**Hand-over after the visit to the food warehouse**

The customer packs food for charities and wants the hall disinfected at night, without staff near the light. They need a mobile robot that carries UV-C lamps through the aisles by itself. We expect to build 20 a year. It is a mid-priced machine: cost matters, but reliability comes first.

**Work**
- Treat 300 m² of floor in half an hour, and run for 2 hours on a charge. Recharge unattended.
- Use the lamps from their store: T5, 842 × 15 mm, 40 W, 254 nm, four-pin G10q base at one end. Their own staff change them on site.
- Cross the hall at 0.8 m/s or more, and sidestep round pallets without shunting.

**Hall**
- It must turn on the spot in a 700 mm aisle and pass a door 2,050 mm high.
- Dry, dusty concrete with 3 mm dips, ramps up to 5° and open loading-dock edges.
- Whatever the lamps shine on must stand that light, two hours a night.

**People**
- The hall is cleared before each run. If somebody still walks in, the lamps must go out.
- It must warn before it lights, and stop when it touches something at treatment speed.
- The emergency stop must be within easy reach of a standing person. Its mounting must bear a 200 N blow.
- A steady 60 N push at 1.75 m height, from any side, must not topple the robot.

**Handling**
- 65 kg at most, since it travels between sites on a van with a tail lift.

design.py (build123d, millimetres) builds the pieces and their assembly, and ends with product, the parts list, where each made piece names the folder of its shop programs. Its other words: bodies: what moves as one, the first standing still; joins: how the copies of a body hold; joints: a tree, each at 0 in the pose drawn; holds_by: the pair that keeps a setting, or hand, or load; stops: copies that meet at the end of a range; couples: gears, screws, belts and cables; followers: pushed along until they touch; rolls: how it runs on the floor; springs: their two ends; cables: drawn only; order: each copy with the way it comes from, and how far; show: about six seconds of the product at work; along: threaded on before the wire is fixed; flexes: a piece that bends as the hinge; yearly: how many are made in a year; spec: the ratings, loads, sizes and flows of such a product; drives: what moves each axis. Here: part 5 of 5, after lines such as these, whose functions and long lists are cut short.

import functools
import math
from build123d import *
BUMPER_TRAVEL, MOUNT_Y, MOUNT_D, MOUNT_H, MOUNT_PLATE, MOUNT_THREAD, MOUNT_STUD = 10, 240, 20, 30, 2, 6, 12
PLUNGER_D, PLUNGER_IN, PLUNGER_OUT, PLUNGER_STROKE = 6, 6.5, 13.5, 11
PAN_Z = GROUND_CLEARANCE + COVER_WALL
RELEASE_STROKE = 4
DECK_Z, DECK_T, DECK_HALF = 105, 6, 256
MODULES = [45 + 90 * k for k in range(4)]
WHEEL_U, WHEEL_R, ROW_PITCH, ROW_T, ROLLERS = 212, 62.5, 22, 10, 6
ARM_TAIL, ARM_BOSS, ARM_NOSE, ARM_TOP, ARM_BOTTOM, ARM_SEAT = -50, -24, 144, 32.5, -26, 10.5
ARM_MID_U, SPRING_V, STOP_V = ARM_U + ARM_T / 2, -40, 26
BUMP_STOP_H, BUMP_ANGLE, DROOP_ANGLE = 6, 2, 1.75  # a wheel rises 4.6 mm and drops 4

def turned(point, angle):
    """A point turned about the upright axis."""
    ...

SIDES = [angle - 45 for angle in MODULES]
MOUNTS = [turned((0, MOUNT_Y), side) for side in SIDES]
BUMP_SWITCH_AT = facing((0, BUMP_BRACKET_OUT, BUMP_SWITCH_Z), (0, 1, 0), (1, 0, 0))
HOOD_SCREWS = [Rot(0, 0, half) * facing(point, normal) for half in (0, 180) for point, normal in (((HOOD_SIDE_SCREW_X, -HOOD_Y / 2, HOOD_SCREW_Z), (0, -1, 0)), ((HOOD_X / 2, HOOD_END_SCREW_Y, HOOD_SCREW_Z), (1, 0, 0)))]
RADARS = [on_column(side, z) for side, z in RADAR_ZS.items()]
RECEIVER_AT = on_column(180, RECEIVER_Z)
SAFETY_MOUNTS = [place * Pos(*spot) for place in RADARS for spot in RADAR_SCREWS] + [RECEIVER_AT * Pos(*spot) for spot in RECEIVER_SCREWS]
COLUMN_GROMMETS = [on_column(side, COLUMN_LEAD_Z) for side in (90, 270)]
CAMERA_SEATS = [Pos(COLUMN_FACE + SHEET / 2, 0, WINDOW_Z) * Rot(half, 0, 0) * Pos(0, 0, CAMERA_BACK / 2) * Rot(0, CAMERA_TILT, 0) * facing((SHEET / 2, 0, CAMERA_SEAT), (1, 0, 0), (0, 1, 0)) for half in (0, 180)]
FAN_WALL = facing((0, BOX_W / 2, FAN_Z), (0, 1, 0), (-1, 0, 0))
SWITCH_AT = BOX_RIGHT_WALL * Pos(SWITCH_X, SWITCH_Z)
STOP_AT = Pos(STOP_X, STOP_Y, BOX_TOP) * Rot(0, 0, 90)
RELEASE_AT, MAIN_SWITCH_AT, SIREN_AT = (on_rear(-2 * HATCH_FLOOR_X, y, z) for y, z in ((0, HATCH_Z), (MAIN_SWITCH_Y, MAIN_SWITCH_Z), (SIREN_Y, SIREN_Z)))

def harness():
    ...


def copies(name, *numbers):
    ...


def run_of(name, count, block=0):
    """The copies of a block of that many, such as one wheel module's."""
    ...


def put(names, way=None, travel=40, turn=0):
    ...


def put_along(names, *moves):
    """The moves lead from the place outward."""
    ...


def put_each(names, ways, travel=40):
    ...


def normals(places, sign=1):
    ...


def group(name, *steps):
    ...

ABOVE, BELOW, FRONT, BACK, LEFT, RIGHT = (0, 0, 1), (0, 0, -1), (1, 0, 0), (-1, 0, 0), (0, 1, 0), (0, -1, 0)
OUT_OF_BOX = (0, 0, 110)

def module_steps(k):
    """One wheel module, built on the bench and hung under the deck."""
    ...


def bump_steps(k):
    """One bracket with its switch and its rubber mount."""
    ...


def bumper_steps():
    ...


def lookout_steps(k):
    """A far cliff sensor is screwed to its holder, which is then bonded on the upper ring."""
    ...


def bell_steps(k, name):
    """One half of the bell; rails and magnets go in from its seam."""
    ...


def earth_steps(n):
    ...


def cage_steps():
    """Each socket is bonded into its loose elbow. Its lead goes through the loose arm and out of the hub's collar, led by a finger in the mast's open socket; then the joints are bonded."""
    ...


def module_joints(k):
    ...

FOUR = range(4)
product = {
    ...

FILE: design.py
    "joints": [
        *[joint for k in FOUR for joint in module_joints(k)],
        {"name": "fan", "type": "hinge", "on": "frame", "moves": "fan", "at": tuple(FAN_WALL.position), "axis": LEFT},
        {"name": "bump x", "type": "slide", "on": "frame", "moves": "mount", "at": (*MOUNTS[0], PAN_Z + MOUNT_H - MOUNT_PLATE), "axis": FRONT, "range": [-BUMPER_TRAVEL, BUMPER_TRAVEL], "flexes": "Mount rubber-1"},
        {"name": "bump y", "type": "slide", "on": "mount", "moves": "bumper", "at": (*MOUNTS[0], PAN_Z + MOUNT_THREAD + 1), "axis": LEFT, "range": [-BUMPER_TRAVEL, BUMPER_TRAVEL], "flexes": "Mount rubber-1"},
        *[{"name": f"bump switch {k + 1}", "type": "slide", "on": "frame", "moves": f"bump switch {k + 1}", "at": turned(tuple(BUMP_SWITCH_AT.position), side), "axis": turned(RIGHT, side), "range": [0, PLUNGER_STROKE]} for k, side in enumerate(SIDES)],
        {"name": "stop button", "type": "slide", "on": "frame", "moves": "stop button", "at": tuple(STOP_AT.position), "axis": BELOW, "range": [0, 5], "holds_by": ["Stop button head-1", "Stop button body-1"]},
        {"name": "brake release", "type": "slide", "on": "frame", "moves": "brake release", "at": tuple(RELEASE_AT.position), "axis": FRONT, "range": [0, RELEASE_STROKE], "holds_by": "hand"},
        {"name": "enable switch", "type": "hinge", "on": "frame", "moves": "enable switch", "at": tuple(SWITCH_AT.position), "axis": RIGHT, "range": [0, 90], "holds_by": ["Enable switch knob-1", "Enable switch body-1"]},
        {"name": "main switch", "type": "hinge", "on": "frame", "moves": "main switch", "at": tuple(MAIN_SWITCH_AT.position), "axis": LEFT, "range": [0, 20], "holds_by": ["Main switch rocker-1", "Main switch body-1"]},
    ],
    "stops": [*[stop for n in range(1, 5) for stop in ({"joint": f"arm {n}", "at": -BUMP_ANGLE, "between": [f"Swing arm-{n}", f"Bump stop-{n}"]}, {"joint": f"arm {n}", "at": DROOP_ANGLE, "between": [f"Swing arm-{n}", f"Rebound washer-{n}"]})],
              *[{"joint": joint, "at": way * BUMPER_TRAVEL, "between": ["Bumper-1", f"Stop post-{n}"]} for n, (joint, way) in enumerate((("bump y", -1), ("bump x", 1), ("bump y", 1), ("bump x", -1)), 1)]],
    "followers": [{"joint": f"bump switch {n}", "between": [f"Bump switch plunger-{n}", "Bumper-1"], "toward": -1} for n in range(1, 5)],
    "springs": [{"copy": f"Drop spring-{k + 1}", "from": [f"arm {k + 1}", turned((ARM_MID_U, SPRING_V, WHEEL_R + ARM_SEAT), m)], "to": ["frame", turned((ARM_MID_U, SPRING_V, DECK_Z), m)]} for k, m in enumerate(MODULES)],
    "couples": [{"follows": f"gearbox {n}", "drive": f"wheel {n}", "between": [f"Motor pulley-{n}", f"Axle pulley-{n}"], "belt": f"Belt-{n}"} for n in range(1, 5)],
    # 0.32 N m x 12 x 30 / 18 at 80 % gives 5.1 N m; the drives hold it to 4, and to 10 for seconds. 3000 rpm / 20 is 0.98 m/s at the rim.
    "drives": [{"joint": f"wheel {n}", "by": [f"Gearbox-{n}", f"Gearbox shaft-{n}"], "rated": 4, "peak": 10, "speed": 900, "brake": True} for n in range(1, 5)],
    # So the drives ramp at 0.5 m/s2 and stop at 2.5; the brakes, with 3 N m at each wheel, stop at 2.4 and hold 136 N, where the ramp pulls 49.
    # A wheel carries 141 N, and 126 in a 3 mm dip; at a friction of 0.6 it then passes 75 N, and its brake asks for 48.
    # The controller holds the speed to 1 m/s forward, 0.3 m/s in every other direction, and 0.1 m/s with the lamps lit or within 0.5 m of anything
    # that scanner, sonars or the downward camera see in its way. From 0.1 m/s it stands 9 mm after a touch, within the bumper's 10; a wall bends the skirt's free hem by the last 5.
    # Going forward, all four omni wheels turn at 0.71 of the robot's speed, and their rollers take the rest.
    "rolls": {"along": FRONT, "wheels": [[f"wheel {k + 1}", *run_of("Roller", 2 * ROLLERS, k)] for k in FOUR]},
    # Rails:
    #   25.6 V drives and lamps: battery (50 A fuse) > contactor > fuse box, and back by the black lead; 25 A, 50 A for seconds, on 10 mm2.
    #     Before the contactor closes, the power board charges this rail for a second through 10 ohms, by a 0.5 mm2 lead of its own on the fuse box's sixth way (2 A).
    #     Motor drives 1 to 4: a 15 A fuse and a 2.5 mm2 red lead each; 4.3 A rated, 11 A peak.
    #     Lamps: a 15 A fuse, the red lead up the column, the lamp board's two 16 A relays in series, a third that bridges the fused inrush resistor, the inverter; 7.9 A.
    #   25.6 V control: battery > control fuse (5 A) > main switch > power board > computer 1 A, 5 V converter, and behind a 1.1 A resettable fuse
    #     scanner 0.16 A, contactor coil 0.13 A, stop receiver and presence radars 0.24 A, siren 0.04 A.
    #   25.6 V brake release, 0.8 A: control fuse > release button > power board (1.5 A fuse) > link > violet bus > each drive's release input. The brakes lift only
    #     while the button is held, also with the main switch off, and its second contact takes the drives' torque away. The robot parks with 15 % of charge left.
    #   5 V, 2 A: power board > grey link > control board, inertial unit, LED strips, and by the violet bus cliff sensors and sonars.
    #   120 V, 1.5 A: inverter > M12 socket > outer loop > terminal block > both ballasts. Its earth goes to the studs of lower box, shelf and hood.
    #   Charge, 29.2 V 10 A: contacts under the bumper > charge diode (15 A fuse) > battery, and back from the negative bus. Off the dock the contacts are dead.
    # Each motor and its brake: the black lead to its drive, which has the brake output. Its encoder (grey) goes to that drive.
    # Drives, cliff sensors and sonars hang on the violet CAN bus of the control board, the radars by way of the link. Scanner (blue), cameras and control board send their data to the computer.
    # Stop (yellow): both channels of the button go by the inner loop and down the column to the stop receiver, and so do those of the four bump switches, in series.
    # The button, the bumper, the operator's handset, a transmitter on a door of the hall or a lost radio link drop its relay. That breaks the contactor's coil,
    # the drives' torque-off line and the lamp guard, and the brakes close. Only the handset resets it, and only if the contactor's mirror contact shows it open.
    # Lamp guard, two channels with a ground core between them: stop receiver > a switched, fused feed on the power board > a contact in each of the four radars >
    # yellow lead up the column > a contact of the enable switch > the coil of one lamp relay. The controller blanks each feed in turn for 1 ms and reads both coils back;
    # before each start it has each radar open its contacts, and closes each relay alone. Any fault keeps the lamps out and drops the contactor.
    # The radars look through the nylon torso, get the robot's own speed from the bus, and find a still person by their breathing while the robot stands:
    # for 30 s before it lights, with the siren (86 dB(A) at 5 m) sounding and the strips flashing, and for 4 s every 5 m. Fan and lamp-failure loop: lamp board.
    # Each lamp: a sheathed, double-insulated four-core lead from its ballast, through the lower hub and arm, potted into its ceramic socket; the cage therefore needs no earth.
    "cables": harness(),
    # Service, with the fixture in place:
    #   Fuses, boards, computer and plugs: pull the bell's halves off. Cameras and sensors in the torso: then neck ring and torso half, from below.
    #   Wheels, belts and motor drives: on blocks, take the anti-tip shoes off, undo four screws, lower the bumper on the slack of its three leads and unplug them.
    #   Battery: unplug the far cliff sensors, undo the ring screws, raise skirt and rings 203 mm on to the four rests, unplug the battery, slacken the strap, take the rear stop off, and pull it out by its handle.
    #   Lamps: take the cap off, lift the lamp 45 mm out of socket and elbow, swing its foot 40 mm outward and draw it down.
    #   Ballasts: pull both plugs behind the box, undo four screws and lift the hood. Inverter and lamp board then lie under the shelf's window.
    "order": [
        put("Deck-1"), put(run_of("Deck grommet", 4), ABOVE, 15), put(run_of("Bump stop", 4), BELOW, 10),
        put(run_of("Cover post", 4), ABOVE, 10), put(run_of("Post screw", 4), BELOW, 25),
        put(run_of("Bridge post", 4), ABOVE, 10), put(run_of("Bridge screw", 4), BELOW, 35), put(run_of("Stop post", 4), BELOW, 10), put(run_of("Stop post screw", 4), ABOVE, 30),
        group("scanner", put("Scanner bracket-1"), put(run_of("Bracket clinch nut", 2), ABOVE, 5), put("Laser scanner-1", ABOVE, 10), put(run_of("Scanner screw", 2), BELOW, 15)),
        put("@scanner", ABOVE, 130), put(run_of("Bracket screw", 2), BELOW, 20),
        *[step for k in FOUR for step in module_steps(k)],
        put(run_of("Motor drive", 4), BELOW, 110), put(run_of("Drive screw", 8), BELOW, 110), *[step for k in FOUR for step in bump_steps(k)],
        put(run_of("Anti-tip post", 8), BELOW, 110), put(run_of("Anti-tip post screw, thread lock", 8), ABOVE, 35),
        put(run_of("Battery skid", 2), ABOVE, 200), put(run_of("Skid screw", 4), ABOVE, 25), put("Battery stop-1", ABOVE, 200), put(run_of("Battery stop screw", 2), ABOVE, 40),
        put("Battery-1", BACK, 360), put_along("Battery stop-2", (0, 0, 10), (-170, 0, 0)), put(run_of("Battery stop screw", 2, 1), ABOVE, 20),
        group("strap", put("Battery strap-1"), put("Battery pad-1", BELOW, 180)), put("@strap", ABOVE, 200), put(run_of("Strap screw", 4), ABOVE, 20),
        bumper_steps(), put("@bumper", BELOW, 100), put(run_of("Bumper washer", 4), BELOW, 10), put(run_of("Bumper screw", 4), BELOW, 20),
        put(run_of("Anti-tip shoe", 8), BELOW, 20), put(run_of("Shoe screw, thread lock", 8), BELOW, 35),
        put("Skirt-1", ABOVE, 220), put("Lower ring-1", ABOVE, 130),
        group("slot", put("Slot core-1"), put("LED strip-1", LEFT, 20), put("LED strip-2", RIGHT, 20)), put("@slot", ABOVE, 120),
        group("roof", put("Upper ring-1"), *lookout_steps(0), *lookout_steps(1)), put("@roof", ABOVE, 100), put(run_of("Cover washer", 4), ABOVE, 10), put(run_of("Ring screw", 4), ABOVE, 70),
        group("column", put("Column-1"), put("Foot plate-1", BELOW, 15), put("Top flange-1", ABOVE, 15), put(run_of("Cover post", 4, 1), ABOVE, 10), put(run_of("Rest post screw", 4), BELOW, 25)),
        put("@column", ABOVE), put(run_of("Bridge screw", 4, 1), ABOVE), *put_each(run_of("Column grommet", 2), normals(COLUMN_GROMMETS), 15),
        put("Inertial unit-1", ABOVE, 20), put(run_of("Inertial screw", 2), ABOVE, 20),
        put("Computer-1", FRONT), put(run_of("Column screw", 4), FRONT, 60), put(["Fuse box-1", "Contactor-1"], LEFT), put(run_of("Column screw", 4, 1), LEFT, 60),
        put(["Control fuse-1", "Charge diode-1"], BACK), put(copies("Column screw", 11, 12, 13, 14), BACK, 60),
        *put_each(run_of("Motion sensor", 4) + ["Stop receiver-1"], normals(RADARS + [RECEIVER_AT])), *put_each(copies("Column screw", *range(15, 25)), normals(SAFETY_MOUNTS)),
        put(run_of("Board standoff", 8), RIGHT, 15), put(["Power board-1", "Control board-1"], RIGHT, 15), put(run_of("Board screw", 8), RIGHT, 15),
        put(run_of("Skirt rest", 4), ABOVE, 10), put(run_of("Thumb screw", 4), ABOVE, 20),
        group("cameras", put("Camera bracket-1"), *put_each(run_of("Depth camera", 2), normals(CAMERA_SEATS), 10),
              *[put(run_of("Camera screw", 2, k), tuple(way), 12) for k, way in enumerate(normals(CAMERA_SEATS, -1))]),
        put("@cameras", FRONT), put(copies("Column screw", 9, 10), FRONT, 60),
        group("front torso", put("Front torso-1"), put(run_of("Torso insert", 2), BELOW, 12), put("Sensor pane-1", FRONT, 50)),
        group("rear torso", put("Rear torso-1"), put(run_of("Torso insert", 2, 1), BELOW, 12)),
        group("torso", put("Adapter-1"), put("Top ring-1", BELOW, 20), put("@front torso", BELOW, 20), put("@rear torso", BELOW, 20), put(run_of("Adapter screw", 4), BELOW, 200),
              put("Neck ring-1", BELOW, 20), put(run_of("Neck screw", 4), BELOW, 25)),
        put("@torso", ABOVE, 210),
        group("hatch", put("Hatch-1"), put(["Release switch body-1", "Release switch knob-1"], BACK, 60), put("Release switch nut-1", FRONT, 20), put("Release switch contacts-1", FRONT, 20),
              put(["Main switch body-1", "Main switch rocker-1"], BACK, 70), put("Siren-1", BACK, 70), put("Siren nut-1", FRONT, 50)),
        put("@hatch", BACK, 110), put(run_of("Hatch screw", 2), BACK, 100),
        group("lower box", put("Lower box-1"), put(run_of("Box clinch nut", 4), BELOW, 5), put(run_of("Clinch standoff", 4), BELOW, 15), *earth_steps(1),
              put_along(copies("Box clinch nut", 5, 6), (0, 0, -5), (30, 0, 0), OUT_OF_BOX), put_along(copies("Box clinch nut", 7, 8), (0, 0, -5), (-30, 0, 0), OUT_OF_BOX),
              put("Status socket-1", BACK, 20), put(run_of("Socket screw", 2), BACK, 15), put_along(run_of("Socket nut", 2), (30, 0, 0), OUT_OF_BOX),
              put("Ballast socket-1", BACK, 20), put_along("Ballast socket nut-1", (30, 0, 0), OUT_OF_BOX),
              put(["Enable switch body-1", "Enable switch knob-1"], RIGHT, 20),
              *[put_along(name, (0, 20, 0), (30, 0, 0), OUT_OF_BOX) for name in ("Enable switch nut-1", "Enable switch contacts-1")]),
        put("@lower box", ABOVE, 20), put("Clamp ring-1", ABOVE, 110), put(run_of("Fixture screw", 4), ABOVE, 110),
        put_along("Lamp board-1", (0, 0, 3), (10, 0, 0), OUT_OF_BOX), put(copies("Board screw", 9, 10, 11, 12), ABOVE, 100),
        put_along("Inverter-1", (0, 0, 8), (-12, 0, 0), OUT_OF_BOX), put(run_of("Inverter screw", 4), ABOVE, 110),
        put_along(["Fan frame-1", "Fan rotor-1"], (0, -1, 0), OUT_OF_BOX), put(run_of("Fan screw", 4), LEFT, 30), put_along(run_of("Fan nut", 4), (0, -8, 0), OUT_OF_BOX),
        group("shelf", put("Ballast shelf-1"), *put_each(run_of("Shelf clinch nut", 4), normals(HOOD_SCREWS, -1), 25), *earth_steps(2)),
        put("@shelf", ABOVE, 20), put(run_of("Shelf screw", 4), ABOVE, 50),
        group("hood", put("Hood-1"), put(run_of("Hood clinch nut", 8), BELOW, 5), *earth_steps(3), put(run_of("Cable gland", 2), BACK, 15), put(run_of("Gland nut", 2), FRONT, 15),
              put(["Stop button body-1", "Stop button head-1"], ABOVE, 20), put("Stop button nut-1", BELOW, 80), put("Stop button contacts-1", BELOW, 80),
              put(run_of("Roof standoff", 6), ABOVE, 15), put([*run_of("Ballast", 2), "Mains terminal-1"], BELOW, 70), put(run_of("Ballast screw", 6), BELOW, 70),
              # The four lamp leads go through the roof ahead of the hub's collar, and are plugged into the ballasts while the hood is still open below.
              cage_steps(), put("@cage", ABOVE), *[put_along(f"Pipe strap-{k + 1}", (0, 0, 90), turned((160, 0, 0), m)) for k, m in enumerate(MODULES)], put(run_of("Pipe strap screw", 8), ABOVE, 20)),
        put("@hood", ABOVE, 80), *put_each(run_of("Hood screw", 4), normals(HOOD_SCREWS), 15), put(["Status plug-1", "Ballast plug-1"], BACK, 20),
        put(run_of("Cushion", 4), ABOVE, 25), put(run_of("Cushion", 4, 1), ABOVE, 35),
        *[put([f"Lamp-{n}", f"Lamp base-{n}", f"Lamp end-{n}"], ABOVE, 880) for n in range(1, 5)],
        put(run_of("Cap", 4), ABOVE, 30), *[put(f"Cap screw-{k + 1}", LEFT, 15, m) for k, m in enumerate(MODULES)],
        bell_steps(0, "Front bell"), bell_steps(1, "Rear bell"), put("@front bell", FRONT, 230), put("@rear bell", BACK, 230),
    ],
    "show": [
        {"move": {"main switch": 20, "enable switch": 90}, "seconds": 0.4}, {"light": True, "seconds": 0.6},
        {"move": {"roll": 500, "fan": 1800}, "seconds": 2.6}, {"light": False, "seconds": 0.2}, {"move": {"roll": 0, "fan": 3600}, "seconds": 2.6},
    ],
    "spec": {"size": [550, 550, 1828], "grams": 54000, "volts": 25.6, "watts": 270, "run_hours": 2,
             # A push at the mast's top, which leans the robot on its anti-tip shoes; a hand on the stop button; three times a wheel's load; a wheel's peak torque.
             "loads": [{"on": "Upper hub-1", "newtons": 60, "way": turned(FRONT, MODULES[0])}, {"on": "Stop button body-1", "newtons": 200, "way": BELOW},
                       {"on": "Omni wheel-1", "newtons": 420, "way": ABOVE}, {"joint": "wheel 1", "newton_metres": 10}]},
}
